**Kick-off: transfer cart for long steel**

A steel stockholder needs to get bars from the crane bay through a wall opening to its saw line. Slinging them through by hand is slow and has hurt people. We will build a rail-guided transfer cart for steel profiles. The crane loads it from above; it drives to the wall and feeds the load off its end, lengthwise, onto a fixed conveyor.

**Load and duty**
- 3,000 kg spread along the bars, bundles up to 850 mm wide, 40 loads a day.
- The conveyor takes bars of 3 to 9 m. Its top is 480 mm above the floor, and it begins where the track ends.
- Travel at least 3.5 m at 25 m/min; feed at least 20 m/min.

**Room**
- Car no wider than 1.25 m and no heavier than 2.5 t, for the hall crane.
- Track no longer than 15.5 m, in a 150 mm screed over the slab. A floor drain is within reach.
- Fork trucks cross the track: 10 kN a wheel, tread 100 mm wide. Nothing above the floor between the track's ends, and no opening over 40 mm.
- Scale, offcuts and oil lie about.

**People**
- Driving away from the wall, the car may push a person with at most 400 N before it stands.
- Driving toward the wall, it must stop clear of the lying test piece of ISO 3691-4.
- Emergency stops at both ends. It must be possible to lock the power off with a full load aboard.

**Supply**
- 400 V three-phase at the wall end, 3.5 kW continuous. No loose cable on the floor.

**Business**
- Two a year. Works cost with track: 60,000 euros.
- We are a general steel fabricator with machining, cutting, forming, welding and painting. Foundries, forges, gear cutters, spring makers, moulders, extruders and electronics firms supply us as needed.

---

**Nine metres of steel, fed off one end**

The deck must carry 9 m bars and push them out lengthwise. A pusher would need a 9 m stroke and a guide of its own beside the load, so I choose driven rollers. Seventeen at 555.6 mm pitch make a car 9,250 mm long between its end faces, and a 3 m bar on the deck lies on at least five of them.

Seventeen motorised rollers would mean seventeen motors and their cables, which the cost aim rules out. One gearmotor at mid-length drives the two nearest rollers, and 10B-1 chains pass the drive from roller to roller in two alternating rows. The pitch is 35 whole links, so each 86-link loop closes without a tensioner. Only the two motor loops can be tightened, and lowering the gearmotor does both.

The roller is a 133 x 5 tube. Spread evenly, the payload puts 1.7 kN on a roller. Bent bars may rest on two rollers only, and then each carries 14.7 kN, or 7.4 kN per bearing. A 6205 has a static rating of about 7.8 kN. Its life at that load is (14/7.4)³ = 6.8 million turns, against some 0.22 million a year at 40 loads a day. The bearings sit in the roller's hubs on a fixed 30 mm axle, held at each end by a 16 mm shoulder screw in shear: 7,400/201 = 37 N/mm². With guards, top strip and chains off and both screws out, the roller lifts straight up, so the side plates need no open slots.

The roller motor is 1.1 kW at 1,410 rpm, which is 7.45 N m. Through 26:1 at 95 % it gives 184 N m, or 2,770 N at the roller surface. Starting the load at 0.3 m/s² takes 900 N and the rollers' own inertia about 100 N. That leaves 1,770 N, or 6 % of the load's weight, for rolling, chain friction and the motor's own inertia.

**A long frame that must not tip**

Two side plates, 300 x 12 in S355 and each welded from two lengths, carry the rollers and stand beside 160 x 80 x 6 beams. The worst load is 3,000 kg of 3 m bars midway between the axles, which are 6,200 mm apart: 29,430 x (1,550 − 375) = 35 kN m, and the car's own weight adds about 7. The side plates alone have a section modulus of 360,000 mm³, so they see 117 N/mm². With the bundle hard against the left side, that plate sees about 131, of the 355 at which it yields.

Centred axles would leave the last roller 1,425 mm outside the wheels: 4,300 kg m of payload against 6,200 of car. I move both axles toward the discharge end, so the overhang is 825 mm and the balance 2,500 against 7,400. The price is at the other end. The whole payload set down on the first roller alone would be 5,600 kg m against about 5,000, so the crane must lay bundles down level and wholly on the deck. One that comes down aslant doesn't tip the car: the crane still holds half of it, and 1,500 kg at the car's very end, 2.125 m outside the wheels, make 3,200 kg m. Only a full load jutting about 1 m or more past the control end would. Nothing on the car prevents that yet: it needs skids under this end, close above the rails, or a loading rule agreed with the buyer.

With 3 m bars at the control end, in an 850 mm bundle hard against the left side, one wheel carries about 25 kN. Each wheel runs between two 6209 bearings in bolted housings. The cheek plates are welded in first, then their seats are bored in line, because welding would pull finished bores out of line.

**Stopping on oily rails**

Starting at 0.2 m/s² takes 1,000 N plus rolling resistance, about 1,800 N in all. One 1.1 kW motor through 23.5:1 gives 166 N m, or 2,080 N at the wheels' radius of 80 mm, so one driven axle would move the car. It would not stop it in time. At friction 0.1, braking only the near axle, which carries 60 % of the weight, takes 212 mm from 0.5 m/s, plus 65 mm for switch travel and delay. With a full load of 3 m bars at the discharge end it carries only 29 %, and would take 300 mm even from 25 m/min. So both axles are driven and braked, by equal gearmotors on one inverter. With bars of 6 m or more, the estimate is 175 mm on dry rails and up to 215 mm on oily ones, still to be tested. A full load of 3 m bars at the control end would need about 250 mm on oil, so short bundles belong at mid-length. The inverter must also hold travel away from the wall to the 25 m/min asked for: 185 x (25/30)² + 65 = 193 mm, which stops short of the lamp. The safety relay must watch this and trip at 27 m/min, from which the car still needs only 215 mm. Neither limit is in the model yet, which runs at 30 m/min both ways.

That sets the bumper at the control end. It slides 300 mm, and 230 mm of that is free before whatever it pushes would meet the lamp above it. Two long springs hold it out, each of 0.425 N/mm, and at 230 mm they push with 2 x 0.425 x 350 = 300 N. Past 240 mm its rams meet two 350 J buffers. At 30 m/min the loaded car carries 625 J and its rotors some more, which is close to their 700 J, but by then the brakes have taken most of it.

A bumper at the discharge end would stand between the last roller and the conveyor. A laser scanner sits there instead, 170 mm above the floor, below the top of the 200 mm test piece and above the end stops. Its field is 500 mm long, and 150 mm at creep speed near the dock. Light strips behind and beyond the deck stop travel when stock overhangs.

**Power through a floor that trucks cross**

A battery of about 2 kWh would do a day's work, but it brings low-voltage drives, a charger and replacement. A conductor rail lets all three drives use stock 400 V motors of one size, which serves the cost aim. It stands in a drained duct, 18 mm to the side of a 12 mm slot, so a wire dropped through the slot does not fall on a live pole.

The rails are 40 x 60 flat bar, flush with the floor. Wheels with one inner flange need only one groove per rail, 35 mm wide. The 10 mm duct cover overhangs its ledge by 44 mm. At a cover joint a 10 kN wheel on its 100 mm tread spreads at 45° to one side only, which gives 10,000 x 44/(144 x 10²/6) = 183 N/mm². S235 would leave little for knocks, so I ask for S355.

The cabinet lies under the deck between the second and third rollers. Its main switch faces a hatch in the side plate, clear of the load. The signal cables to the discharge end run in a tray on the left beam, away from the chains. The roller motor's cable and the far travel motor's run in conduits.

**Making and reaching everything**

At two cars a year I want no press tools. Plates are laser-cut, folded where needed and welded; beams and rails are sawn; shafts, hubs and housings are turned. The wheels are sand-cast from a simple round pattern.

The track is levelled on jack screws, welded up and cast in; conductor rail, collector and covers then go in from above, and come out the same way. The frame is welded, bored and painted before wheels, drives, bumper and cabinet go on. Rollers, chains and guards follow, and the crane sets the car over its collector. Changing the collector's shoes means lifting the duct cover at the end away from the wall.

**Check against the brief**

- Payload 3,000 kg, spread: met, since straight 3 m bars on five rollers put about 3.4 kN on a bearing rated 7.8. Bent bars on two rollers are the weak spot: an 850 mm bundle hard against the left side puts 8.5 kN on a bearing rated 7.8. That stays open: the 6205s must give way to stronger bearings, such as roller bearings NJ 205 of the same size. The last roller would fare worse if stock ran off it into the open, so the rollers run freely only at the station, where the conveyor takes the stock.
- Forty loads a day: met on roller bearing life, 4.5 million turns even at 8.5 kN against 0.22 million a year.
- Bars of 3 to 9 m: met, with 240 mm to spare between the light strips. Bundle width: met, the lane is 960 mm.
- Deck height 480 mm: met. The car docks 270 mm short of the conveyor.
- Travel: met, 3.99 m. Speeds: met, 22.7 m/min feed, and travel at 30 m/min, to be held to 25 m/min away from the wall, though the car slows to a creep over the last 0.7 m at each end.
- Width: met, 1,122 mm over the wheel guards. Mass: estimated at 2,000 kg, to be weighed.
- Track: met, five lengths make 14 m in the 150 mm screed, drained. Floor openings: met, 35 mm. Nothing above the floor between the track's ends: missed by the end stops alone, which stand on the last 150 mm at each end. The buyer must be asked whether they may, or they must move off the track.
- Truck wheel of 10 kN: to be tested, above all at the cover joints.
- Scale and offcuts: ploughs and wheel guards push them aside; to be tested. Oil: covered by the braking estimate.
- Push of 400 N: the springs give 300 N; the first knock and the oily stop are to be tested. At 30 m/min, as the car is now modelled, it is missed on oily rails with a full load of 3 m bars at the control end, since the car would run on into the buffers; once the inverter holds it to 25 m/min, the car stops after about 193 mm, short of the lamp.
- ISO 3691-4 test piece: scan height suits it; stopping clear is to be tested.
- Emergency stops: met, one at the control end and two at the discharge end. Locking off under load: met, through the hatch.
- Supply: met. Both travel motors draw 5.2 A, about 2.9 kW, plus 0.12 kW for controls, and the rollers feed only while the car stands. No loose cable: met.
- 60,000 euros: not costed; car and track must be priced before release. One motor size, a single roller drive and laser-cut welded plate serve it, and need no tooling at two a year.

design.py (build123d, millimetres) builds the pieces and their assembly, and ends with product, the parts list, where each made piece names the folder of its shop programs. Its other words: bodies: what moves as one, the first standing still; joins: how the copies of a body hold; joints: a tree, each at 0 in the pose drawn; stops: copies that meet at the end of a range; loops: pins that close a linkage; couples: gears, screws, belts and cables; followers: pushed along until they touch; springs: their two ends; cables: drawn only; order: each copy with the way it comes from, and how far; show: about six seconds of the product at work; stands: false if it is held, hung or bolted down; mounted: what a wall, door or bench holds; along: threaded on before the wire is fixed; carries: the load of its use; yearly: how many are made in a year; spec: the ratings, loads, sizes and flows of such a product; drives: what moves each axis; tools: tool points with their payload; unit: two parts of one bought reducer or screw. Part 1 of 5:

FILE: design.py
"""Rail-guided transfer cart for steel profiles: a driven roller bed on four flanged wheels, with its floor track.

x across, y along the rails, z up from the rail heads; the whole is lifted by the depth of the track. The face of the control end is y = 0.
"""
import math

from build123d import *


# ---------------------------------------------------------------- frame
WIDTH, LENGTH = 1050, 9250
SIDE_T, SIDE_Z, SIDE_H = 12, 210, 300
INSIDE, SIDE_TOP = WIDTH / 2 - SIDE_T, SIDE_Z + SIDE_H
END_T, END_TOP, CORNER_W, CORNER_TOP = 8, 471, 50, 515
FAR_T = 12
FAR_Y = LENGTH - FAR_T
SIDE_L = FAR_Y - END_T
SIDE_YS = ((END_T, END_T + SIDE_L / 2), (END_T + SIDE_L / 2, FAR_Y))  # each side is two plates, pinned to a jig by their roller holes, butt-welded and ground flush
SLOT_L, SLOT_H, SLOT_Z = 946, 87, 309.5
BEAM_W, BEAM_H, BEAM_WALL, BEAM_Z, BEAM_START = 80, 160, 6, 80, 340
BEAM_X, BEAM_IN, DECK = INSIDE - BEAM_W / 2, INSIDE - BEAM_W, BEAM_Z + BEAM_H
CROSS, CROSS_WALL = 80, 6
CROSS_YS = (938, 1249, 1825, 2700, 3850, 4800, 5166, 6640, 8025, 8980)
HOLE_NEAR, HOLE_MID, HOLE_FAR = 60, 200, 380  # M6 fixing points on every cross member
CROSS_HOLES = [s * x for s in (-1, 1) for x in (HOLE_NEAR, HOLE_MID, HOLE_FAR)]
PLATE_T = 12  # guide plates, lugs and eyes
CAP_T, PLUG_T = 10, 3
EYE_W, EYE_H, EYE_HOLE, EYE_X, EYE_MEMBERS = 80, 55, 40, 290, (3, 7)  # evenly about the centre of mass; slings at 45 degrees clear the rollers
SWEEP_H, SWEEP_T, SWEEP_GAP, SWEEP_PITCH, SWEEP_WING = 70, 6, 5, 36, 26  # a foot guard stands before and behind each wheel
SWEEP_Z = SWEEP_GAP + SWEEP_H / 2
PLOUGH_L, PLOUGH_T, PLOUGH_GAP, PLOUGH_MEMBERS = 850, 6, 8, (1, 9)  # they push scrap away ahead of gearboxes, collector and switches
BUFFER_D, BUFFER_L, BUFFER_Z, NEAR_BUFFER_Z = 80, 80, 112, 120
SCANNER_X, SCANNER_Z, SCANNER_SCREWS, SCANNER_PLUG = -200, 170, 80, (15, 25)  # its plane cuts the lying test piece of ISO 3691-4, 200 across, and passes over buffers and end stops
SCANNER_WINDOW, SCANNER_Y, POCKET_W, POCKET_H, POCKET_T = (115, 88), LENGTH - 50, 120, 80, 4  # it is set back, so that the buffers stand out further
FAR_STOPS, FAR_STOP_GLAND = ((-390, 345), (390, 345)), (-65, -40)  # a stop button in reach from each side of the discharge end
ALARM_AT = (SCANNER_X, 340)  # a flashing lamp with a sounder warns at the discharge end, where the near lamp is out of sight
NIP_XS, NIP_T, NIP_W, NIP_H, NIP_BOLTS = (-511, 450), 4, 44, 36, [(x, 449) for x in (-450, -150, 150, 400)]  # it closes the gap behind the last roller to 3
HATCH_L, HATCH_H, HATCH_Z = 250, 104, 322  # main switch and breakers are worked through the left side
STRIP_W, STRIP_T, STRIP_N, STRIP_SCREWS = 20, 5, 4, 3  # two lengths on each side plate
STRIP_L = SIDE_L // STRIP_N
STRIP_HOLES = [(k + 0.5 - STRIP_SCREWS / 2) * STRIP_L / STRIP_SCREWS for k in range(STRIP_SCREWS)]
STRIP_FLOAT = 2  # the strips butt between the end plates, and each screw floats so far each way in a countersunk slot
STRIP_YS = [END_T + (k + 0.5) * STRIP_L for k in range(STRIP_N)]
EDGE_X = INSIDE + SIDE_T / 2

# ---------------------------------------------------------------- rollers and chains
LINK, CHAIN_ROLLER, CHAIN_INNER, CHAIN_PLATE_H, CHAIN_PLATE_T = 15.875, 10.16, 9.65, 14.7, 1.6  # ISO 606 10B-1
CHAIN_PIN_D, CHAIN_PIN_L, CHAIN_CLIP = 5.08, 19.6, 4.1  # ISO 606 10B-1; the connecting link's clip faces outward
TEETH, TOOTH_W, TIP_D, SEAT_R, SEAT_ANGLE, FLANK_R, NECK_D = 16, 9, 88, 5.2, 124, 25, 62  # ISO 606 gap form
TOOTH_RELIEF, RELIEF_D = 2, 73  # ISO 606 side relief
PITCH_R = LINK / 2 / math.sin(math.pi / TEETH)
ROWS = (470, 497)  # x of the two chain rows; pins and clips run 2 clear of guard, side plate and each other
ROLLERS, ROLLER_D, ROLLER_WALL, ROLLER_TOP, FIRST_ROLLER, SPAN_LINKS = 17, 133, 5, 480, 260, 35
ROLLER_PITCH, ROLLER_Z = SPAN_LINKS * LINK, ROLLER_TOP - ROLLER_D / 2
ROLLER_YS = [FIRST_ROLLER + k * ROLLER_PITCH for k in range(ROLLERS)]
ROLLER_BEARING, HUB_SEAT_D = (25, 52, 15), 51.98  # 6205 of clearance C3 in a seat 52 M7, since the outer ring turns under the load
ROLLER_END = INSIDE - 5
HUB_RIM, HUB_L, HUB_BORE, SPIGOT_D, SPIGOT_L = 4, 22, 46, 125.9, 12
TUBE_SEAT_D, TUBE_SEAT_L = 126, 20  # the tube's ends are faced and bored
TUBE_END, RING_GROOVE, RING_GROOVE_D, RING_END = 431, (436, 443), 117, 457  # the groove throws off chain oil
TUBE_L = TUBE_END + ROLLER_END - HUB_RIM
AXLE_D, AXLE_SEAT_D, AXLE_TAP = 30, 24.99, 30
AXLE_CLIP = (23.9, 1.2, 1.3)  # DIN 471 for 25: groove diameter, thickness, groove width
SHIM, AXLE_FLOAT = (17, 24, 1), 1  # on the left a shim, chosen to fit, takes up the width of the frame, and the bearing floats
AXLE_BOLT, SHOULDER_SEAT = (16, 20, 12, 18, 24, 11), 9  # ISO 7379: shoulder, thread and head. The shoulder carries the axle in shear and stops short of its seat's floor, so the head clamps; with both out the roller lifts out
SHOULDER_D, SHOULDER_L, SHOULDER_PLAY = *AXLE_BOLT[:2], 0.04  # f9
AXLE_ENDS = {-1: (INSIDE - SHIM[2], AXLE_FLOAT), 1: (INSIDE, 0)}
GUARD_T, GUARD_IN, GUARD_LEAN, GUARD_Z, NOTCH_D, GUARD_GAP = 3, 458, 3, 355, 140, 1
GUARD_ROLLERS, GUARD_SCREWS = 3, 8
GUARD_L = GUARD_ROLLERS * ROLLER_PITCH
GUARD_YS = [END_T + k * GUARD_L for k in range(ROLLERS // GUARD_ROLLERS + 1)]
GUARD_PITCH = GUARD_L / GUARD_SCREWS
GUARD_SCREW_YS = [END_T + (k + 0.5) * GUARD_PITCH for k in range(round(SIDE_L / GUARD_PITCH))]
CORNER_SCREW = (489, 25)
TAB_L, TAB_W, TAB_T = 36, 40, 8
EYE_YS, BEAM_HEIGHT, EYE_PITCH, EYE_WINDOW = (110, 8880), 490, 25.4, 12
PHOTOCELL = (20, 31, 11)
# at each end a light strip looks up through the roller plane, over the whole lane: one behind the near end plate, one outside the far one
SENSOR_L, SENSOR_W, SENSOR_H, SENSOR_X, SENSOR_Z, SENSOR_YS = 950, 30, 20, -30, 418, (END_T + TAB_W / 2, LENGTH + TAB_W / 2)
SENSOR_WINDOW, SENSOR_HOLES, SENSOR_LEAD, SENSOR_ENTRY_Z = (7, 10), [(s * 350, -8) for s in (-1, 1)], -70, 290  # the window's place and width, screws, lead, and its gland in the far end

# ---------------------------------------------------------------- roller drive
DRIVEN = 8  # the gearmotor stands between this roller and the next, one tooth's angle below them
FEED_Y = ROLLER_YS[DRIVEN] + ROLLER_PITCH / 2
FEED_ANGLE = 360 / TEETH
FEED_Z = ROLLER_Z - ROLLER_PITCH / 2 * math.tan(math.radians(FEED_ANGLE))
FEED_SPAN, FEED_LINKS = ROLLER_PITCH / 2 / math.cos(math.radians(FEED_ANGLE)), 19
FEED_RATIO, FEED_SHAFT_D, FEED_SHOULDER, FEED_SHAFT_L, FEED_KEY = 26, 25, 451, 50, (8, 7, 40, 4, 3.3)
FEED_CASE, FEED_HEIGHT, FOOT_T, FOOT_XS, FOOT_Y = (281, 416), 90, 18, (301, 396), 74
BED_X, BED_W, BED_L, BED_T, ROD_XS, ROD_Y, ROD_L = 318.5, 195, 270, 12, (246, 391), 112, 90  # the rods are of class 8.8
BED_TOP, SHELF_TOP = FEED_Z - FEED_HEIGHT, DECK - CROSS
SET_SCREW_X = 458
APRON_X, APRON_T, APRON_START, APRON_TOP, EAR_W, EAR_TOP = 445, 3, 100, 362, 170, 400  # it shuts the chains off below the guard
CASE_FLOOR_W, CASE_FLOOR_L = INSIDE - APRON_X - APRON_T, BEAM_START + 20 - END_T  # it shuts the chain case from below wherever the beam does not: under the first roller and over the wheels
NOSE_D, NOSE_DROP, NOSE_COVER_W, NOSE_COVER_T, NOSE_SCREW = 76, 7, 170, 2, (70, 40)  # where the gearmotor reaches through the apron

# ---------------------------------------------------------------- wheels and travel drive
AXLE_YS, DRIVE_MEMBERS = (2125, 8325), (2, 8)  # both axles are driven and braked; the far one stands under the discharge end, so that the load cannot tip the car
WHEEL_D, FLANGE_D, WHEEL_W, FLANGE_W, FLANGE_ANGLE = 160, 190, 70, 27, 6  # each flange runs 2 clear of its rail
WHEEL_HUB_D, WHEEL_RIM_D, WEB_T, WHEEL_DRAFT, WHEEL_FILLET, WHEEL_BORE = 78, 128, 26, 10, 6, 50
AXLE_Z, WHEEL_GAP = WHEEL_D / 2, 110
WHEEL_KEY, DRIVE_KEY, COUPLING_KEY = (14, 9, 56, 5.5, 3.8), (10, 8, 100, 5, 3.3), (10, 8, 36, 5, 3.3)  # DIN 6885: b, h, l, t1, t2
WHEEL_BEARING = (45, 85, 19)  # 6209
JOURNAL_D, WHEEL_SEAT_D, SHAFT_PLAY, SHAFT_TAP = 45.01, 50.05, 0.03, 26  # k5 in the bearings; the wheel is pressed on
SPACER_D, SPACER_L, END_WASHER_T, LOCK_WASHER = 56, 9, 6, (13, 19.5, 2)
BEARING_IN = WHEEL_W / 2 + SPACER_L
BEARING_OUT = BEARING_IN + WHEEL_BEARING[2]
SHAFT_END = BEARING_OUT + 0.1  # the end washer seats on the shaft, so that its bolt does not load the circlip
RING_FLOAT = 0.5  # each way, for the spacing of the faced cheeks
SHAFT_CLIP, BORE_CLIP = (42.5, 1.75, 1.85), (88.5, 3, 3.15)  # DIN 471 for 45, DIN 472 for 85
CHEEK_L, CHEEK_T, CHEEK_Z, SEAT_D, CHEEK_SLOT, BOLT_CIRCLE = 460, 15, 15, 120, 62, 150
FACING_D, FACED_T = 184, 12  # the housings bear on faces that are cut after welding
JIG_HOLES = [(s * 130, -35) for s in (-1, 1)]  # each cheek is held by them for welding and boring
SEAT_PLAY, LIP_D, HOUSING_D, HOUSING_FLAT, HOUSING_FLANGE, BOSS_D, HOUSING_END = 0.05, 76, 180, 62, 13, 108, 82
HOUSING_BOLTS = [(BOLT_CIRCLE / 2 * math.cos(math.radians(a)), BOLT_CIRCLE / 2 * math.sin(math.radians(a))) for a in (90, 210, 330)]
SEAL_W, SEAL_D, SEAL_LIP_D = 10, 85.3, 44.4  # DIN 3760: the rubber as it is before fitting
STUB_D, STUB_START, GEARBOX_W, CASE_W = 35, 85, 140, 130
COUPLING_D, COUPLING_HUB_D, COUPLING_L, COUPLING_T, COUPLING_CIRCLE = 110, 60, 50, 12, 88
CROSS_TUBE_D, CROSS_TUBE_WALL, CROSS_SOCKET, CROSS_VENT = 48.3, 5, 4, 20
GEARBOX_X = -BEAM_X + STUB_START + GEARBOX_W / 2
CROSS_ENDS = (-BEAM_X + STUB_START + GEARBOX_W + COUPLING_L, BEAM_X - STUB_START - COUPLING_L)
CROSS_TUBE_L = CROSS_ENDS[1] - CROSS_ENDS[0] - 2 * (COUPLING_T - CROSS_SOCKET)
TRAVEL_RATIO, MOTOR_TILT, CASE_R, CASE_L = 23.5, 15, 65, 150
ARM_L, ARM_ANGLE, ARM_D, ARM_BORE, ARM_CIRCLE, ARM_EYE_D = 240, 30, 122, 66, 94, 50
BUSH_D, BUSH_GRIP, BUSH_L = 25, 0.06, 24
ARM_X = GEARBOX_X + CASE_W / 2
BUSH_Y, BUSH_Z = AXLE_YS[0] - ARM_L * math.cos(math.radians(ARM_ANGLE)), AXLE_Z + ARM_L * math.sin(math.radians(ARM_ANGLE))
LUG_H = 56
SHIELD_XS, SHIELD_T, SHIELD_LIP, SHIELD_GAP, SHIELD_Z = (-220, 392), 3, 65, 20, 30  # it keeps hands off the cross shaft and its couplings
SHIELD_Y, SHIELD_HOLES = CROSS_YS[2] + CROSS / 2, (-190, 85, 360)  # in the far side of the cross members
MOTOR_D, MOTOR_L, BRAKE_L, COWL_L, ENCODER_L = 178, 220, 50, 95, 45  # IEC frame 90 S
RELEASE_D, RELEASE_L = 10, 135  # the brakes' hand release
MOTOR_BOX = (100, 45, 110)

# ---------------------------------------------------------------- bumper
BUMPER_W, BUMPER_T, BUMPER_OUT, BUMPER_TOP, NOSE_TOP, NOSE_Z = 1040, 3, 300, 205, 155, 67
BUMPER_TUCK, BUMPER_LIP, BUMPER_CHEEK_T, STROKE = 10, 25, 3, 300
MARKER_AT, MARKER_D = (-428, 114), 18
BAR_H, BAR_T, BAR_Y = 50, 15, -175
RAM_W, RAM_H, RAM_WALL, RAM_Z, RAM_PAD, RAM_PAD_T, RAM_VENT = 80, 60, 3, 118, (76, 80), 8, 8  # two rams pass the blow of an end stop to the buffers, in the last 60 of the stroke
RAM_X, RAM_YS = BUMPER_W / 2 - BUMPER_CHEEK_T - RAM_W / 2, (BUMPER_T - BUMPER_OUT, BUMPER_TUCK - RAM_PAD_T)
GUIDE_D, GUIDE_X, GUIDE_Z, GUIDE_THREAD, GUIDE_STUB, GUIDE_SHANK = 25, 397, 112, 16, 40, 12
BLOCK_W, BLOCK_H, BLOCK_L, BLOCK_BORE, BLOCK_LIP_D, BLOCK_BOLTS = 50, 76, 45, 35, 27, 54
BALL_BUSH = (25.04, 35.04, 40)  # KH 2540
COLLAR_D, COLLAR_L, PIN_D, PIN_L = 45, 20, 8, 40
REBOUND, REBOUND_WASHER = (GUIDE_D, 40, 40), (26, 40, 4)  # a ring buffer before each collar catches the bumper as it springs out; its washer, DIN 1441, bears on the block
REBOUND_L = REBOUND[2] + REBOUND_WASHER[2]
SPRING_SEAT = 345
FIRST_BLOCK = SPRING_SEAT + BLOCK_L / 2
BLOCK_YS = (FIRST_BLOCK, FIRST_BLOCK + BLOCK_L + REBOUND_L + COLLAR_L + STROKE)
COLLAR_Y = FIRST_BLOCK + REBOUND_L + (BLOCK_L + COLLAR_L) / 2
RAMP_Y, RAMP_L, TAIL_D, TAIL_L = 802, 12, 15, 12
SWITCH_Y, SWITCH_Z, SWITCH_PITCH, SWITCH_ROLLER = 820, 180, 30, 12  # EN 50041
SWITCH_BACK, SWITCH_DEPTH, SWITCH_STROKE, SWITCH_PAD = 16, 36, 7, (46, 24)  # EN 50041
GUIDE_PLATE_Y, GUIDE_PLATE_Z = (340, 850), (70, 220)
GUIDE_FACE = BEAM_IN - PLATE_T
SPRING_WIRE, SPRING_D, SPRING_COILS, SPRING_FREE = 3, 36, 54, 640
SPRING_L = SPRING_SEAT - BAR_Y

# ---------------------------------------------------------------- control end: places are (x, z)
PANEL_XS, PANEL_H, PANEL_T = (-181, 488), 122, 2
PANEL_SCREWS = [(x, SLOT_Z + s * 52) for x in (*(-172 + 193.5 * k for k in range(4)), 479) for s in (-1, 1)]
STOP_AT, STOP_W, STOP_L, STOP_SCREWS, STOP_GLAND_AT = (121, 305), 68, 45, 48, (186, 277)
RESET_AT, RESET_D, BUTTON_HOLE = (255, 297), 26, 22.3
LAMP_AT, LAMP_D, LAMP_BASE_L, LENS_D, LAMP_L, LAMP_SCREWS = (329, 297), 92, 20, 83, 68, 50
NAME_AT, NAME_W, NAME_H, NAME_SLANT, NAME_T = (26, 423), 193, 66, 13, 1.5
LABEL_W, LABEL_H, LABEL_T = 30, 15, 1.5
STOP_LABEL_AT, PANEL_LABELS, TYPE_LABEL_AT = (121, 354), ((253, 320), (328, 358)), (506, 226)
SONAR_AT, SONAR_W, SONAR_L, SONAR_FACE_D, SONAR_Y = (-225, 289), 56, 80, 46, 16
SONAR_SCREWS = [(SONAR_AT[0] + s * 20, 219) for s in (-1, 1)]
SONAR_FIXINGS = (40, 80)
BRACKET_T = 3
BOX_X, BOX_W, BOX_H, BOX_L, BOX_T = 140, 610, 134, 90, 2
BOX_BACK = END_T + BOX_L
BOX_GLANDS = {"data": (-135, SLOT_Z), "stop": STOP_GLAND_AT, "photocell": (420, 326)}
BOARD_X, BOARD_W, BOARD_H, BOARD_T, BOARD_R, BOARD_MARGIN, STANDOFF_L = -40, 120, 70, 1.6, 3, 5, 10
BOARD_HOLES = [(a * (BOARD_W / 2 - BOARD_MARGIN), b * (BOARD_H / 2 - BOARD_MARGIN)) for a in (-1, 1) for b in (-1, 1)]
BOARD_PLUGS = {"data": (-48, 0), "lamp": (48, -17), "reset": (48, 0), "photocell": (48, 17)}

# ---------------------------------------------------------------- cabinet and cable ways
CABINET_XS, CABINET_W, CABINET_TOP, CABINET_T, CABINET_LIP = (-500, 440), 380, 396, 2, 22
CABINET_X, CABINET_L, CABINET_Y = sum(CABINET_XS) / 2, CABINET_XS[1] - CABINET_XS[0], (CROSS_YS[0] + CROSS_YS[1]) / 2
CABINET_SCREWS = [(s * HOLE_FAR, y - CABINET_Y) for s in (-1, 1) for y in CROSS_YS[:2]]
GASKET_FREE, GASKET_T, LIMITER_D, LID_LIP, LID_PLAY = 3, 2, 8, 18, 2  # the lid squeezes the foam by a third, down to its spacers
LID_W = 416  # it fills the room between two rollers to within 4 of each
LID_SCREWS = [(CABINET_X + a * 420, b * (CABINET_W / 2 - 14)) for a in (-1, 0, 1) for b in (-1, 1)]
MOUNT_XS, MOUNT_W, MOUNT_T, MOUNT_SPACER = (-470, 396), 330, 2, 8  # with its gear it passes between the end lips, 20 to the right of its place
MOUNT_TOP = DECK + CABINET_T + MOUNT_SPACER + MOUNT_T
HAT_XS, HAT_W, HAT_H = (-270, 270), 35, 7.5  # EN 60715 top-hat rail
HAT_SCREWS = (-260, -10, 240)
# switchgear on the rail: x, width, depth, height
GEAR = {"radio": (-245, 45, 90, 65), "plc": (-160, 110, 100, 75), "relay": (-52, 90, 100, 114), "supply": (25, 45, 124, 115), "terminals": (85, 48, 60, 48),
        "contactor 1": (137, 45, 78, 90), "contactor 2": (185, 45, 78, 90), "brake 1": (222, 22.5, 99, 114), "brake 2": (247, 22.5, 99, 114)}
# switchgear on the upright rail behind the cabinet's front: y, width, depth, height
FRONT_GEAR = {"isolator": (-75, 54, 80, 70), "control breaker": (5, 54, 85, 70), "drive breaker": (60, 54, 85, 70)}
FRONT_T, UPRIGHT_X, UPRIGHT_L, UPRIGHT_FOOT, UPRIGHT_SCREWS = 3, -422, 230, 30, 107
END_LIP_W, END_LIP_T, END_LIP_L = 20, 4, CABINET_W - 2 * CABINET_LIP  # a flat bar at each end completes the gasket's seat and takes a lid screw
END_LIP_XS = (CABINET_XS[0] + FRONT_T + END_LIP_W / 2, CABINET_XS[1] - CABINET_T - END_LIP_W / 2)
LID_HOLES = LID_SCREWS + [(x, 0) for x in END_LIP_XS]
HANDLE_Y, HANDLE_W, HANDLE_SCREWS, HANDLE_HOLE = FRONT_GEAR["isolator"][0], 60, 48, 12
FLAP_Y, FLAP, FLAP_OPENING, FLAP_SCREWS = 32.5, (140, 70, 20), (111, 47), 128
INVERTER, INVERTER_XS, INVERTER_SCREWS = (108, 140, 130), (-330, 340), 156
EARTH_AT, LID_EARTH, WALL_EARTH, STUD_H = (85, 120), (100, 70), (65, 345), 12
ANTENNA_Z, ANTENNA_STUD = 345, 12
GLAND_Z = 280
VENT_XS, VENT_Z, VENT_HOLE, VENT_GRILLE, VENT_DEPTHS = (-325, 245), 318, 92, (116, 12), (36, 14)  # air comes in at the travel inverter and leaves at the other
FAR_GLANDS = {"resistor": -320, "alarm": -230, "photocell": -190, "scanner": -135, "left stop": -100, "right stop": -65, "far encoder": -30, "switches": 5, "encoder": 40, "collector": 85, "thermostat": 155}
MOTOR_GLANDS, MOTOR_CABLE_D = {"travel": -360, "feed": 360}, 12.5  # screened cable 4 x 1.5 + 4 x 0.75, in glands M20
NEAR_GLANDS = {"sonar": -205, "data": -165, "left switch": -92, "right switch": -52, "stop": -12}
SENSOR_GLAND = (-82, 322)  # in both long walls, in line with the safety relay
NEAR_HOLES, FAR_HOLES = ([*[(x, GLAND_Z) for x in glands.values()], SENSOR_GLAND] for glands in (NEAR_GLANDS, FAR_GLANDS))
TRAY_X, TRAY_W, TRAY_H, TRAY_T, TRAY_START, TRAY_L, TRAY_N = -BEAM_X + 5, 50, 30, 2, 1560, 2440, 3
CONDUIT_X, CONDUIT_D, CONDUIT_WALL, CONDUIT_YS = 130, 25, 1.5, (1600, 4600)
MOTOR_CONDUIT_X, MOTOR_CONDUIT_YS = -330, (2675, 8050)  # from the near travel motor to the far one
CLAMP_LOOP = (16, 5.5)
CLAMPS_AT = ((-HOLE_MID, 4, 1), (-HOLE_NEAR, 4, 1), (-HOLE_MID, 9, 1), (HOLE_MID, 9, 1), (-HOLE_NEAR, 9, -1), (HOLE_NEAR, 9, -1))  # cable clamps: x, cross member, side of the loop
GROMMET_D, GROMMETS, TIE_Z = 10, ((165, BOX_GLANDS["photocell"][1]), (CROSS_YS[-1] + CLAMP_LOOP[0], 260)), 400
HANGER_T, HANGER_TOP, SWITCH_HANGER_XS = 5, 60, (150, 400)
PROX_XS, PROX_D, PROX_L, PROX_GAP, PROX_SHELF_Z, PROX_OUT = (175, 235, 295, 355), 30, 70, 10, 40, 45
PROX_GUARD_Z, PROX_LIP = 6, 32  # hanger and shelf reach below the switches, before and behind them
PROX_Y = CROSS_YS[4] - CROSS / 2 - HANGER_T - PROX_OUT
SPLITTER, SPLITTER_Z, SPLITTER_SCREWS = (150, 30, 21), 190, 136
TOW_Z, TOW_OUT, TOW_ARM, TOW_PLAY, TOW_FLOAT = 70, 35, 60, 0.6, 8  # the collector floats 8 each way in the slot of its towing arm, and 10 up and down
TOW_PIN, TOW_PIN_Z = (12, 25, 10, 16, 18, 9), 60  # ISO 7379: shoulder, thread and head
COLLECTOR_Y, COLLECTOR_LEAD = CROSS_YS[2] - CROSS / 2 - HANGER_T - TOW_OUT, -70

# ---------------------------------------------------------------- track
GAUGE, RAIL_W, GROOVE_W, CHECK_W = 974, 40, 35, 30
RAIL_H, CHECK_T = 60, 5
PANEL_L, TRACK_N, TRACK_END = 2800, 5, 11050
TRACK_START = TRACK_END - TRACK_N * PANEL_L
TRACK_YS = [TRACK_START + (k + 0.5) * PANEL_L for k in range(TRACK_N)]
SLEEPER_L, SLEEPER_W, SLEEPER_T, SLEEPERS, SLEEPER_PITCH = 1040, 50, 5, 5, 650  # the first and the last lie 100 from the joints
SLEEPER_YS = [y + (k - SLEEPERS // 2) * SLEEPER_PITCH for y in TRACK_YS for k in range(SLEEPERS)]
JACK_X, ANCHOR_X, ANCHOR_D, FOOT_Y_AT = 460, 360, 14, 30  # each length is levelled on jack screws and anchored to the slab before it is cast in
RIB_TOP, RIB_XS, CHECK_LUG = -12, (80, 130), 20  # the sleeper's rib backs the ledge, and its lugs place the check rails
CHECK_X = (GAUGE - RAIL_W) / 2 - GROOVE_W
TRACK_H = 150  # the track stands on the slab, and the screed is poured up to the rail heads
FISH_L, FISH_H, FISH_T = 160, 40, 10
DUCT_W, DUCT_LIP, DUCT_SLOT = 100, 32, 12
DUCT_T, DUCT_FLOOR, DUCT_WALL_X, COVER_T, LEDGE_W, LEDGE_H = 4, -116, 6, 10, 40, 20
# the conductor rail hangs from a flat bar that lies on the ledge, under the cover; each length lifts out with its bar and hangers, and every screw is driven from above
CARRIER_X, CARRIER_W, CARRIER_T, CARRIER_SCREWS, CARRIER_TAP = 19.5, 55, 4, (-225, 225), 10  # two screws place it at its middle
CARRIER_CLEAR = 12  # ISO 273 coarse for the cover's screws, which clamp it along its length
LEDGE_TOP = -COVER_T - CARRIER_T
DUCT_STEP, LEDGE_X = LEDGE_TOP - LEDGE_H, DUCT_WALL_X + LEDGE_W / 2
DUCT_END_W, DUCT_END_H, DUCT_END_T, SUPPLY_X = 120, 126, 6, -22  # a plate at each end keeps the screed out; the supply comes in through the far one
DRAIN_D, DRAIN_AT = 32, (-22, 160)  # each length drains into the hall's floor drain
COVER_W, COVER_SCREW_X, COVER_SCREWS = DUCT_W - DUCT_SLOT, 34, range(-1350, 1351, 450)
INSPECTION_YS, INSPECTION_GAP = (-900, -600), 2  # two seams cross the cover of the first length
INSPECTION_SCREWS = [y + 50 - TRACK_YS[0] for y in INSPECTION_YS]  # one more behind each seam; all ledges and carriers are drilled alike
LEDGE_HOLES = sorted([*COVER_SCREWS, *INSPECTION_SCREWS])
# the conductor rail stands on edge under the cover, 18 to the side of the slot and above a sump; no straight wire through the slot reaches the floor of a groove; the lowest pole is earth
BUSBAR_Z, BUSBAR_W, BUSBAR_H, BUSBAR_FLANGE, BUSBAR_POLES, BUSBAR_GROOVE = -54, 64, 16, (4, 68), (-24, -8, 8, 24), (10, 5)
CLIP_T, CLIP_L, CLIP_PLAY, CLIP_TAP, CLIP_YS = 9, 30, 1, 12, (-975, -325, 325, 975)  # its hangers
BUSBAR_BACK = DUCT_WALL_X - CLIP_PLAY - CLIP_T
CLIP_TOP, CLIP_SCREW_X = LEDGE_TOP - BUSBAR_Z, BUSBAR_BACK + CLIP_T / 2
BUSBAR_FACE = BUSBAR_BACK - BUSBAR_H
# the rail ends short of the duct, which leaves a bay at each end: in the near one the collector, 180 long, slides off and lifts out; and there is room to draw the plug joints apart
BAY_L, RAIL_CAP_L, RAIL_CAP_WALL, RAIL_CAP_END = 300, 25, 2, 5
BUSBAR_ENDS = (TRACK_START + BAY_L, TRACK_END - BAY_L)
LINE_FEED, LINE_FEED_Y, TRACK_EARTH = (BUSBAR_W, 100, 28), BUSBAR_ENDS[1] - 90, (TRACK_END - 200, BUSBAR_Z + BUSBAR_POLES[0])  # the earth stud is in the far bay, level with the earth pole
BLADE_X = (DUCT_SLOT - DUCT_W) / 2
POST_H, POST_FOOT, POST_T, POST_W, POST_BOLTS, GUSSET_T = 150, 150, 15, 80, (45, 100), 10  # angle 150 x 150 x 15, which stays 20 under the scan
FLAG_L, STOP_SHORT, CREEP_L = 800, 40, 700  # at each end one flag slows the car, and one stops it short of the end stops; each lies on two sleepers
TRAVEL = (TRACK_START + POST_FOOT + BUMPER_OUT, TRACK_END - POST_FOOT - LENGTH - BUFFER_L)

# ---------------------------------------------------------------- stock on the deck: (x, layer) of each bar
STOCK_L = 9000  # it fits between the two stock sensors with 240 to spare
LARGE, SMALL, MEDIUM = (100, 5), (45, 4), (50, 4)
LARGE_AT, LARGE_Y = ((-238, 0), (-138, 0), (-238, 1), (-138, 1), (-238, 2)), -45
SMALL_AT = ((-163, 0), (-118, 0), (-163, 1), (-118, 1))
MEDIUM_AT, MEDIUM_Y = ((72, 0), (122, 0), (172, 0), (222, 0), (172, 1), (222, 1)), 0
CHANNEL, CHANNEL_X, CHANNEL_Y = (80, 45, 6), -401, -85
BINDING_Y, BINDING_D = 1105, 4  # the wire round the stack

# ---------------------------------------------------------------- standard sizes
CLEAR = {3: 3.4, 4: 4.5, 5: 5.5, 6: 6.6, 8: 9, 10: 11, 12: 13.5, 16: 17.5}
PITCH = {3: 0.5, 4: 0.7, 5: 0.8, 6: 1, 8: 1.25, 10: 1.5, 12: 1.75, 16: 2}
ACROSS_FLATS, HEX_HEAD, LOCK_NUT = {5: 8, 12: 18, 16: 24}, {12: 7.5}, {5: (4.7, 6.2), 16: (14.8, 19.6)}
FLANGE_HEAD = {6: (10, 6.6, 14.2), 8: (13, 8.1, 18), 10: (15, 9.2, 22.3), 12: (16, 11.5, 26.6)}  # DIN 6921: flats, height, flange
# bolts with a serrated flange, which locks them; the small screws go in with threadlocker
LOCK_BOLTS = {"Stop bolt": (12, 35), "Nip bolt": (6, 16), "Sweeper bolt": (8, 16), "Housing bolt": (12, 25), "Arm bolt": (8, 25), "Bush bolt": (10, 35), "Coupling bolt": (8, 20), "Foot bolt": (8, 30),
              "Block bolt": (8, 60), "Cabinet bolt": (6, 20), "Deck bolt": (6, 12), "Shield bolt": (6, 10)}
CLINCH, WASHER_M16 = {4: (5.4, 7.9), 5: (6.4, 8.7)}, (17, 30, 3)  # hole and body of the clinch nuts
NUT_M12, STANDOFF_HOLE, GLAND_HOLE, MOTOR_GLAND_HOLE = 10.8, 4.2, 16.3, 20.3
SINK, RUN_ON = {4: 9, 10: 22.4}, {4: 3, 6: 4, 12: 6}  # countersinks for ISO 10642; how far a tapping drill runs on
LEAD = 1  # lead-in chamfer
EDGE_BREAK = 0.5  # on the cut edges of plates that a hand meets

RIGHT, LEFT, FAR, NEAR, UP, DOWN = (1, 0, 0), (-1, 0, 0), (0, 1, 0), (0, -1, 0), (0, 0, 1), (0, 0, -1)
SIDES = (-1, 1)
ON = (Align.CENTER, Align.CENTER, Align.MIN)
UNDER = (Align.CENTER, Align.CENTER, Align.MAX)


# ================================================================ sketch and feature helpers
def half_section(*corners):
    """The section of a turned piece, from its corners (diameter, z) or (diameter, z, chamfer)."""
    with BuildSketch(Plane.XZ) as section:
        Polygon(*[(d / 2, z) for d, z, *_ in corners], align=None)
        for d, z, *size in corners:
            if size:
                chamfer(section.vertices().sort_by_distance((d / 2, z, 0))[0], size[0])
    return section.sketch


def folded(t, *corners, plane=Plane.XY):
    """The section of a folded sheet: one face runs through the corners, the metal lies to its left, and the inner radius is t."""
    line = [Vector(c) for c in corners]
    lefts = [(b - a).normalized().rotate(Axis.Z, 90) for a, b in zip(line, line[1:])]
    mitres = [lefts[0], *[(a + b) / (1 + a.dot(b)) for a, b in zip(lefts, lefts[1:])], lefts[-1]]
    back = [p + m * t for p, m in zip(line, mitres)]
    with BuildSketch(plane) as section:
        with BuildLine():
            Polyline(*line, *back[::-1], close=True)
        make_face()
        for k in range(1, len(line) - 1):
            outer, inner = (line[k], back[k]) if lefts[k - 1].cross(lefts[k]).Z > 0 else (back[k], line[k])
            fillet(section.vertices().sort_by_distance(inner)[0], t)
            fillet(section.vertices().sort_by_distance(outer)[0], 2 * t)
    return section.sketch


def circles(d, places, plane=Plane.XY):
    with BuildSketch(plane) as pattern:
        with Locations(*places):
            Circle(d / 2)
    return pattern.sketch


def pierce(d, places, plane=Plane.XY, reach=30):
    """Holes through the wall that lies at the plane."""
    extrude(circles(d, places, plane), reach, both=True, mode=Mode.SUBTRACT)


def cut_edges(plate):
    """The outline and the windows of a flat plate, on both faces; round holes are left out."""
    faces = plate.faces().sort_by(Axis.Z)
    return ShapeList(e for face in (faces[0], faces[-1]) for e in face.edges() if not e.is_closed)


def ring_of(d, count, start=45):
    return [(d / 2 * math.cos(math.radians(start + 360 * k / count)), d / 2 * math.sin(math.radians(start + 360 * k / count))) for k in range(count)]


def tapped_blind(plane, d, depth):
    """A thread into the face at the plane, with its tapping drill running on below."""
    core = {4: 3.3, 6: 5, 12: 10.2}[d]
    deep = depth + RUN_ON[d]
    hole = half_section((0, 0), (d, 0), (d, -depth), (core, -depth), (core, -deep), (0, -deep - 0.3 * core))
    revolve(plane * hole, Axis(plane.origin, plane.z_dir), mode=Mode.SUBTRACT)


def key_seat(key, shaft_d, z):
    """A closed keyway in a shaft, on its +x side."""
    b, _, length, t1, _ = key
    with BuildSketch(Plane((shaft_d / 2 - t1, 0, z), x_dir=UP, z_dir=RIGHT)) as seat:
        SlotOverall(length, b)
    extrude(seat.sketch, t1 + 1, mode=Mode.SUBTRACT)


def keyed_bore(key, d):
    """The outline of a bore with its keyway on the +x side."""
    with BuildSketch() as bore:
        Circle(d / 2)
        Rectangle(d / 2 + key[4], key[0], align=(Align.MIN, Align.CENTER))
    return bore.sketch


def hollow_section(w, h, wall, length):
    with BuildPart() as tube:
        with BuildSketch():
            RectangleRounded(w, h, 2 * wall)
            RectangleRounded(w - 2 * wall, h - 2 * wall, wall, mode=Mode.SUBTRACT)
        extrude(amount=length / 2, both=True)
    return tube.part


def round_tube(d, wall, length):
    with BuildPart() as tube:
        with BuildSketch():
            Circle(d / 2)
            Circle(d / 2 - wall, mode=Mode.SUBTRACT)
        extrude(amount=length)
    return tube.part


# ================================================================ frame
def in_half(k, ys):
    return [y for y in ys if SIDE_YS[k][0] < y < SIDE_YS[k][1]]


def side_plate(k, screw_ys, d, depth, hatches=()):
    """The near (0) or far (1) half of a side. x along the car, y up; the threads are in its top edge, and its ends stay square for welding."""
    with BuildPart() as plate:
        with BuildSketch():
            with Locations((SIDE_YS[k][0], SIDE_Z)):
                Rectangle(SIDE_L / 2, SIDE_H, align=Align.MIN)
            with Locations(*[(y, ROLLER_Z) for y in in_half(k, ROLLER_YS)]):
                Circle(SHOULDER_D / 2, mode=Mode.SUBTRACT)
            for y in hatches:
                with Locations((y, HATCH_Z)):
                    RectangleRounded(HATCH_L, HATCH_H, 15, mode=Mode.SUBTRACT)
        extrude(amount=SIDE_T)
        chamfer(cut_edges(plate).filter_by_position(Axis.X, SIDE_YS[k][0] + SIDE_T, SIDE_YS[k][1] - SIDE_T), EDGE_BREAK)
        for y in in_half(k, screw_ys):
            tapped_blind(Plane((y, SIDE_TOP, SIDE_T / 2), z_dir=FAR), d, depth)
    return plate.part


STRIP_SCREW_YS, STRIP_TAP, GUARD_TAP = [y + h for y in STRIP_YS for h in STRIP_HOLES], 10, 13


def make_near_left_side():
    return side_plate(0, STRIP_SCREW_YS, 4, STRIP_TAP, [CABINET_Y])


def make_far_left_side():
    return side_plate(1, STRIP_SCREW_YS, 4, STRIP_TAP)


def make_near_right_side():
    return side_plate(0, GUARD_SCREW_YS, 6, GUARD_TAP)


def make_far_right_side():
    return side_plate(1, GUARD_SCREW_YS, 6, GUARD_TAP)


def end_outline(bottom, left_corner=CORNER_W):
    with BuildSketch() as outline:
        with Locations((0, bottom)):
            Rectangle(WIDTH, CORNER_TOP - bottom, align=(Align.CENTER, Align.MIN))
        with Locations((left_corner - WIDTH / 2, END_TOP)):
            Rectangle(WIDTH - left_corner - CORNER_W, CORNER_TOP - END_TOP, align=Align.MIN, mode=Mode.SUBTRACT)
        fillet(outline.vertices(), 3)
    return outline.sketch


def make_near_end():
    with BuildPart() as plate:
        extrude(end_outline(SIDE_Z), END_T)
        with BuildSketch():
            with Locations((0, SLOT_Z)):
                RectangleRounded(SLOT_L, SLOT_H, 4)
        extrude(amount=END_T, mode=Mode.SUBTRACT)
        chamfer(cut_edges(plate), EDGE_BREAK)
        pierce(5, PANEL_SCREWS)
        pierce(CLEAR[5], SONAR_SCREWS)
    return plate.part


SWEEP_HOLES = [(s * SWEEP_PITCH / 2, SWEEP_Z) for s in SIDES]
FAR_STOP_FIXINGS = [(x - s * STOP_SCREWS / 2, z + s * STOP_SCREWS / 2) for x, z in FAR_STOPS for s in SIDES]
FAR_STOP_GLANDS = [(x + FAR_STOP_GLAND[0], z + FAR_STOP_GLAND[1]) for x, z in FAR_STOPS]
FAR_END_GLANDS = [*FAR_STOP_GLANDS, (SENSOR_X + SENSOR_LEAD, SENSOR_ENTRY_Z)]
ALARM_FIXINGS = [(ALARM_AT[0] + s * LAMP_SCREWS / 2, ALARM_AT[1]) for s in SIDES]
BUFFER_HOLES = [(s * BEAM_X, BUFFER_Z) for s in SIDES]
SCANNER_HOLES = [(SCANNER_X + s * SCANNER_SCREWS / 2, SCANNER_Z) for s in SIDES]


def make_far_end():
    """It reaches down to close the beams. Its corners stay behind side plate and guard, so that the whole lane discharges"""
    with BuildPart() as plate:
        extrude(end_outline(BEAM_Z - END_T, SIDE_T), FAR_T)
        with BuildSketch():
            with Locations((SCANNER_X, SCANNER_Z)):
                RectangleRounded(*SCANNER_WINDOW, 3)
        extrude(amount=FAR_T, mode=Mode.SUBTRACT)
        chamfer(cut_edges(plate), EDGE_BREAK)
        pierce(12, [*BUFFER_HOLES, *FAR_END_GLANDS, ALARM_AT])
        pierce(CLEAR[4], FAR_STOP_FIXINGS + ALARM_FIXINGS)
        pierce(CLEAR[6], NIP_BOLTS)
    return plate.part


def make_scanner_pocket():
    """y = 0 is the scanner's seat; its legs are welded behind the far end."""
    w, depth = POCKET_W / 2, FAR_Y - SCANNER_Y
    with BuildPart() as pocket:
        extrude(folded(POCKET_T, (w, depth), (w, 0), (-w, 0), (-w, depth)), POCKET_H / 2, both=True)
        pierce(CLEAR[5], [(x - SCANNER_X, 0) for x, _ in SCANNER_HOLES], Plane.XZ)
        pierce(SCANNER_PLUG[0] + 3, [(0, 0)], Plane.XZ)
    return pocket.part


def make_nip_guard():
    """y = 0 lies on the inside of the far end, and its top is flush with that plate's edge."""
    with BuildPart() as guard:
        extrude(folded(NIP_T, (0, END_TOP - NIP_H), (0, END_TOP), (-NIP_W, END_TOP), plane=Plane.YZ.offset(NIP_XS[0])), NIP_XS[1] - NIP_XS[0], dir=RIGHT)
        pierce(6, NIP_BOLTS, Plane.XZ)
    return guard.part


BEAM_YS = ((BEAM_START, AXLE_YS[0] - WHEEL_GAP), (AXLE_YS[0] + WHEEL_GAP, AXLE_YS[1] - WHEEL_GAP), (AXLE_YS[1] + WHEEL_GAP, FAR_Y))
BEAM_LS = [b - a for a, b in BEAM_YS]


def make_near_beam():
    return hollow_section(BEAM_W, BEAM_H, BEAM_WALL, BEAM_LS[0])


def make_middle_beam():
    return hollow_section(BEAM_W, BEAM_H, BEAM_WALL, BEAM_LS[1])


def make_far_beam():
    return hollow_section(BEAM_W, BEAM_H, BEAM_WALL, BEAM_LS[2])


def make_cross_member():
    with BuildPart() as member:
        add(hollow_section(CROSS, CROSS, CROSS_WALL, 2 * BEAM_IN))
        pierce(6, [(0, x) for x in CROSS_HOLES], Plane.XZ.offset(-CROSS / 2), 2 * CROSS_WALL)
        pierce(6, [(0, x) for x in SHIELD_HOLES], Plane.YZ.offset(CROSS / 2), 2 * CROSS_WALL)
    return member.part


def beam_lid():
    """It covers half the wall of a beam's end; the rest takes the weld."""
    with BuildSketch() as lid:
        with Locations((0, BEAM_Z + BEAM_H / 2)):
            RectangleRounded(BEAM_W - BEAM_WALL, BEAM_H - BEAM_WALL, 1.5 * BEAM_WALL)
    return lid.sketch


def make_beam_cap():
    with BuildPart() as cap:
        extrude(beam_lid(), CAP_T)
        pierce(12, [(0, NEAR_BUFFER_Z)])
    return cap.part


def make_beam_plug():
    """It shuts a beam against the dirt that the wheel throws."""
    with BuildPart() as plug:
        extrude(beam_lid(), PLUG_T)
    return plug.part


def make_rail_sweeper():
    """y = 0 lies on the ends of the cheeks. Its wing covers the outer bearing housing; turned over, it fits the other hand."""
    flat = BEAM_W / 2 + CHEEK_T
    with BuildPart() as sweeper:
        extrude(folded(SWEEP_T, (-flat, 0), (flat + SWEEP_T / 2, 0), (flat + SWEEP_T / 2 + SWEEP_WING, -SWEEP_WING)), SWEEP_H / 2, both=True)
        with BuildSketch(Plane.XZ):
            with Locations(*[(x, 0) for x, _ in SWEEP_HOLES]):
                SlotOverall(2 * CLEAR[8], CLEAR[8], rotation=90)
        extrude(amount=SWEEP_T, both=True, mode=Mode.SUBTRACT)
    return sweeper.part


def make_sweeper_seat():
    """It ties two cheeks together under the beam."""
    with BuildPart() as seat:
        with BuildSketch():
            with Locations((0, CHEEK_Z)):
                Rectangle(BEAM_W, BEAM_Z - CHEEK_Z, align=(Align.CENTER, Align.MIN))
        extrude(amount=PLATE_T)
        pierce(8, SWEEP_HOLES)
    return seat.part


def make_floor_plough():
    with BuildPart() as plough:
        with BuildSketch():
            with Locations((0, PLOUGH_GAP)):
                RectangleRounded(PLOUGH_L, DECK - CROSS - PLOUGH_GAP, 4, align=(Align.CENTER, Align.MIN))
        extrude(amount=PLOUGH_T)
    return plough.part


def cheek_outline(seat_d):
    """The slot lets the wheel shaft in from below."""
    with BuildSketch() as outline:
        with Locations((0, CHEEK_Z - AXLE_Z)):
            Rectangle(CHEEK_L, SIDE_Z - CHEEK_Z, align=(Align.CENTER, Align.MIN))
        Circle(seat_d / 2, mode=Mode.SUBTRACT)
        Rectangle(CHEEK_SLOT, FACING_D, align=(Align.CENTER, Align.MAX), mode=Mode.SUBTRACT)
    return outline.sketch


def make_cheek():
    """One of the two plates that carry a wheel; the origin is on the axle."""
    with BuildPart() as cheek:
        extrude(cheek_outline(SEAT_D), CHEEK_T)
        extrude(circles(FACING_D, [(0, 0)], Plane.XY.offset(FACED_T)), CHEEK_T - FACED_T, mode=Mode.SUBTRACT)
        pierce(12, HOUSING_BOLTS)
        pierce(CLEAR[6], JIG_HOLES)
    return cheek.part


def make_lifting_eye():
    with BuildPart() as eye:
        with BuildSketch():
            Rectangle(EYE_W, EYE_H, align=(Align.CENTER, Align.MIN))
            with Locations((0, EYE_H)):
                Circle(EYE_W / 2)
                Circle(EYE_HOLE / 2, mode=Mode.SUBTRACT)
        extrude(amount=PLATE_T)
    return eye.part


STRIP_SLOTS = [((SIDE_T - STRIP_W) / 2, y) for y in STRIP_HOLES]

def make_top_strip():
    with BuildPart() as strip:
        Box(STRIP_W, STRIP_L, STRIP_T, align=UNDER)
        with BuildSketch():
            with Locations(*STRIP_SLOTS):
                SlotCenterToCenter(2 * STRIP_FLOAT, CLEAR[4], rotation=90)
        extrude(amount=-STRIP_T, mode=Mode.SUBTRACT)
        chamfer([e for mouth in strip.faces().sort_by(Axis.Z)[-1].inner_wires() for e in mouth.edges()], (SINK[4] - CLEAR[4]) / 2)
    return strip.part


def tab(d, holes):
    with BuildPart() as plate:
        Box(TAB_L, TAB_W, TAB_T, align=UNDER)
        pierce(d, holes)
    return plate.part


TAB_X = INSIDE - TAB_L / 2
CORNER_TAB_HOLES = [(CORNER_SCREW[0] - TAB_X, CORNER_SCREW[1] - END_T - TAB_W / 2)]
PHOTOCELL_X = INSIDE - TAB_L + PHOTOCELL[0] / 2 - 4
PHOTOCELL_HOLES = [(PHOTOCELL_X + 6 - TAB_X, s * EYE_PITCH / 2) for s in SIDES]


def make_corner_tab():
    return tab(6, CORNER_TAB_HOLES)


def make_photocell_tab():
    return tab(3, PHOTOCELL_HOLES)


SENSOR_TAB_HOLES = [(0, SENSOR_HOLES[0][1])]


def make_sensor_tab():
    return tab(4, SENSOR_TAB_HOLES)


def guard(start, end, screws=(), windows=()):
    """A length of chain guard; it begins at y = 0, and the rollers pass through the notches of its skirt."""
    top = SIDE_TOP + GUARD_T
    hem = GUARD_IN - (top - GUARD_Z) * math.tan(math.radians(GUARD_LEAN))
    skirt = Plane((GUARD_IN, 0, top), x_dir=FAR, z_dir=RIGHT).rotated((0, GUARD_LEAN, 0))
    down = lambda z: (z - top) / math.cos(math.radians(GUARD_LEAN))
    with BuildPart() as cover:
        extrude(folded(GUARD_T, (WIDTH / 2, top), (GUARD_IN, top), (hem, GUARD_Z), plane=Plane.XZ), end - start, dir=FAR)
        chamfer(cover.faces().sort_by(Axis.X)[-1].edges().sort_by(Axis.Z)[-1], EDGE_BREAK)
        with BuildSketch(skirt):
            with Locations(*[(y - start, down(ROLLER_Z)) for y in ROLLER_YS if start < y < end]):
                Circle(NOTCH_D / 2)
                Rectangle(NOTCH_D, NOTCH_D, align=(Align.CENTER, Align.MAX))
            for y in windows:
                with Locations((y - start, down(BEAM_HEIGHT))):
                    Circle(EYE_WINDOW / 2)
        extrude(amount=2 * GUARD_T, both=True, mode=Mode.SUBTRACT)
        pierce(CLEAR[6], [(x, y - start) for x, y in [*[(EDGE_X, y) for y in GUARD_SCREW_YS], *screws] if start < y < end], Plane.XY.offset(top))
    return cover.part


def make_near_guard():
    return guard(GUARD_YS[0], GUARD_YS[1] - GUARD_GAP, [CORNER_SCREW], EYE_YS[:1])


def make_guard():
    return guard(GUARD_YS[1], GUARD_YS[2] - GUARD_GAP)


def make_far_guard():
    return guard(GUARD_YS[-1], FAR_Y, windows=EYE_YS[1:])


NOSE_SCREWS = [(FEED_Y + s * NOSE_SCREW[0], FEED_Z + NOSE_SCREW[1]) for s in SIDES]


def apron(start, end, k):
    """x along the car, y up. Its ears reach up beside the rollers, behind the notches of the guard"""
    rollers = [y for y in ROLLER_YS if start < y < end]
    with BuildPart() as sheet:
        with BuildSketch():
            with Locations((start, DECK)):
                Rectangle(end - start, APRON_TOP - DECK, align=Align.MIN)
            with Locations(*[(y, DECK) for y in rollers]):
                Rectangle(EAR_W, EAR_TOP - DECK, align=(Align.CENTER, Align.MIN))
            with Locations(*[(y, ROLLER_Z) for y in rollers]):
                Circle(NOTCH_D / 2, mode=Mode.SUBTRACT)
            with Locations((FEED_Y, FEED_Z - NOSE_DROP)):
                Circle(NOSE_D / 2, mode=Mode.SUBTRACT)
                Rectangle(NOSE_D, NOSE_D, align=(Align.CENTER, Align.MIN), mode=Mode.SUBTRACT)
        extrude(amount=APRON_T)
        pierce(GROMMET_D, [GROMMETS[k]])
        pierce(CLINCH[5][0], [NOSE_SCREWS[k]])
    return sheet.part


def make_near_apron():
    return apron(APRON_START, FEED_Y, 0)


def make_far_apron():
    return apron(FEED_Y, FAR_Y, 1)


def make_chain_floor():
    """It lies on the beam's ends, between apron and side plate."""
    with BuildPart() as floor:
        with BuildSketch():
            RectangleRounded(CASE_FLOOR_W, CASE_FLOOR_L, 2)
        extrude(amount=APRON_T)
    return floor.part


def make_nose_cover():
    """The origin is on the gearmotor's shaft; the slots let it follow when the chains are tightened"""
    with BuildPart() as cover:
        with BuildSketch():
            RectangleRounded(NOSE_COVER_W, round(APRON_TOP - FEED_Z), 3, align=(Align.CENTER, Align.MIN))
            Circle(NOSE_D / 2, mode=Mode.SUBTRACT)
            with Locations(*[(s * NOSE_SCREW[0], NOSE_SCREW[1] + 5) for s in SIDES]):
                SlotCenterToCenter(10, CLEAR[5], rotation=90, mode=Mode.SUBTRACT)
        extrude(amount=NOSE_COVER_T)
    return cover.part


# ================================================================ rollers: z is the car's x
def tooth_gap():
    """One gap of the chain wheel, on the +x axis: the end of the roller's seat, and the middle and the tip of the flank."""
    way = Vector(-1, 0).rotate(Axis.Z, -SEAT_ANGLE / 2)
    seat_end = Vector(PITCH_R, 0) + way * SEAT_R
    centre = seat_end + way * FLANK_R
    turn = math.degrees(math.acos((centre.length ** 2 + FLANK_R ** 2 - (TIP_D / 2) ** 2) / (2 * centre.length * FLANK_R)))
    tip = centre - centre.normalized().rotate(Axis.Z, turn) * FLANK_R
    return seat_end, centre + ((seat_end + tip) / 2 - centre).normalized() * FLANK_R, tip


def tooth_gaps(z):
    seat_end, middle, tip = tooth_gap()
    other = lambda p: (p.X, -p.Y)
    with BuildSketch() as gap:
        with BuildLine():
            ThreePointArc(other(seat_end), (PITCH_R - SEAT_R, 0), seat_end)
            ThreePointArc(seat_end, middle, tip)
            Polyline(tip, (TIP_D / 2 + 2, tip.Y), (TIP_D / 2 + 2, -tip.Y), other(tip))
            ThreePointArc(other(tip), other(middle), other(seat_end))
        make_face()
    with BuildSketch(Plane.XY.offset(z)) as gaps:
        with PolarLocations(0, TEETH):
            add(gap.sketch)
    return gaps.sketch


def tooth_rows(zero):
    """The corners of the two toothed discs in a half section, for a piece whose z = 0 lies at that x."""
    return [c for x in ROWS for a, b in [(x - zero - TOOTH_W / 2, x - zero + TOOTH_W / 2)]
            for c in ((NECK_D, a), (RELIEF_D, a), (TIP_D, a + TOOTH_RELIEF), (TIP_D, b - TOOTH_RELIEF), (RELIEF_D, b), (NECK_D, b))]


def make_roller_tube():
    bore = ROLLER_D - 2 * ROLLER_WALL
    with BuildPart() as tube:
        revolve(half_section((TUBE_SEAT_D, 0, 0.5), (ROLLER_D, 0), (ROLLER_D, TUBE_L), (TUBE_SEAT_D, TUBE_L, 0.5), (TUBE_SEAT_D, TUBE_L - TUBE_SEAT_L), (bore, TUBE_L - TUBE_SEAT_L),
                             (bore, TUBE_SEAT_L), (TUBE_SEAT_D, TUBE_SEAT_L)), Axis.Z)
    return tube.part


def make_roller_hub():
    """z = 0 is its outer face."""
    seat, width = HUB_SEAT_D, ROLLER_BEARING[2]
    with BuildPart() as hub:
        revolve(half_section((seat, 0, LEAD), (seat, -width), (HUB_BORE, -width), (HUB_BORE, -HUB_L), (SPIGOT_D, -HUB_L, LEAD), (SPIGOT_D, -HUB_RIM), (ROLLER_D, -HUB_RIM), (ROLLER_D, 0, LEAD)), Axis.Z)
    return hub.part


def make_sprocket_hub():
    """The driven end of a roller, with both chain wheels; z = 0 is its outer face."""
    seat, width = HUB_SEAT_D, ROLLER_BEARING[2]
    tube, ring = TUBE_END - ROLLER_END, RING_END - ROLLER_END
    a, b = (x - ROLLER_END for x in RING_GROOVE)
    with BuildPart() as hub:
        revolve(half_section((seat, 0, LEAD), (seat, -width), (HUB_BORE, -width), (HUB_BORE, tube - SPIGOT_L), (SPIGOT_D, tube - SPIGOT_L, LEAD), (SPIGOT_D, tube), (ROLLER_D, tube),
                             (ROLLER_D, a), (RING_GROOVE_D, a), (RING_GROOVE_D, b), (ROLLER_D, b), (ROLLER_D, ring, LEAD), (NECK_D, ring), *tooth_rows(ROLLER_END), (NECK_D, 0)), Axis.Z)
        extrude(tooth_gaps(0), ring + 1, dir=UP, mode=Mode.SUBTRACT)
    return hub.part


def axle_end(s):
    length, play = AXLE_ENDS[s]
    shoulder, groove = ROLLER_END - ROLLER_BEARING[2] - play, ROLLER_END + play
    groove_d, _, groove_w = AXLE_CLIP
    corners = [(AXLE_D, shoulder, 0.5), (AXLE_SEAT_D, shoulder), (AXLE_SEAT_D, groove), (groove_d, groove), (groove_d, groove + groove_w), (AXLE_SEAT_D, groove + groove_w), (AXLE_SEAT_D, length, 0.5), (0, length)]
    return [(d, s * z, *c) for d, z, *c in corners[::s]]


def make_roller_axle():
    with BuildPart() as axle:
        revolve(half_section(*axle_end(-1), *axle_end(1)), Axis.Z)
        for s in SIDES:
            end = Plane((0, 0, s * AXLE_ENDS[s][0]), z_dir=(0, 0, s))
            tapped_blind(end, 12, AXLE_TAP)
            extrude(circles(SHOULDER_D, [(0, 0)], end), -SHOULDER_SEAT, mode=Mode.SUBTRACT)
    return axle.part


def make_motor_sprocket():
    """z = 0 bears on the shoulder of the gearmotor's shaft."""
    length = ROLLER_END - FEED_SHOULDER
    with BuildPart() as sprocket:
        revolve(half_section((FEED_SHAFT_D, 0, 0.5), (NECK_D, 0, LEAD), *tooth_rows(FEED_SHOULDER), (NECK_D, length), (FEED_SHAFT_D, length, 0.5)), Axis.Z)
        extrude(tooth_gaps(0), length, dir=UP, mode=Mode.SUBTRACT)
        extrude(keyed_bore(FEED_KEY, FEED_SHAFT_D), length, mode=Mode.SUBTRACT)
        extrude(circles(6, [(0, SET_SCREW_X - FEED_SHOULDER)], Plane.YZ), NECK_D, mode=Mode.SUBTRACT)
    return sprocket.part
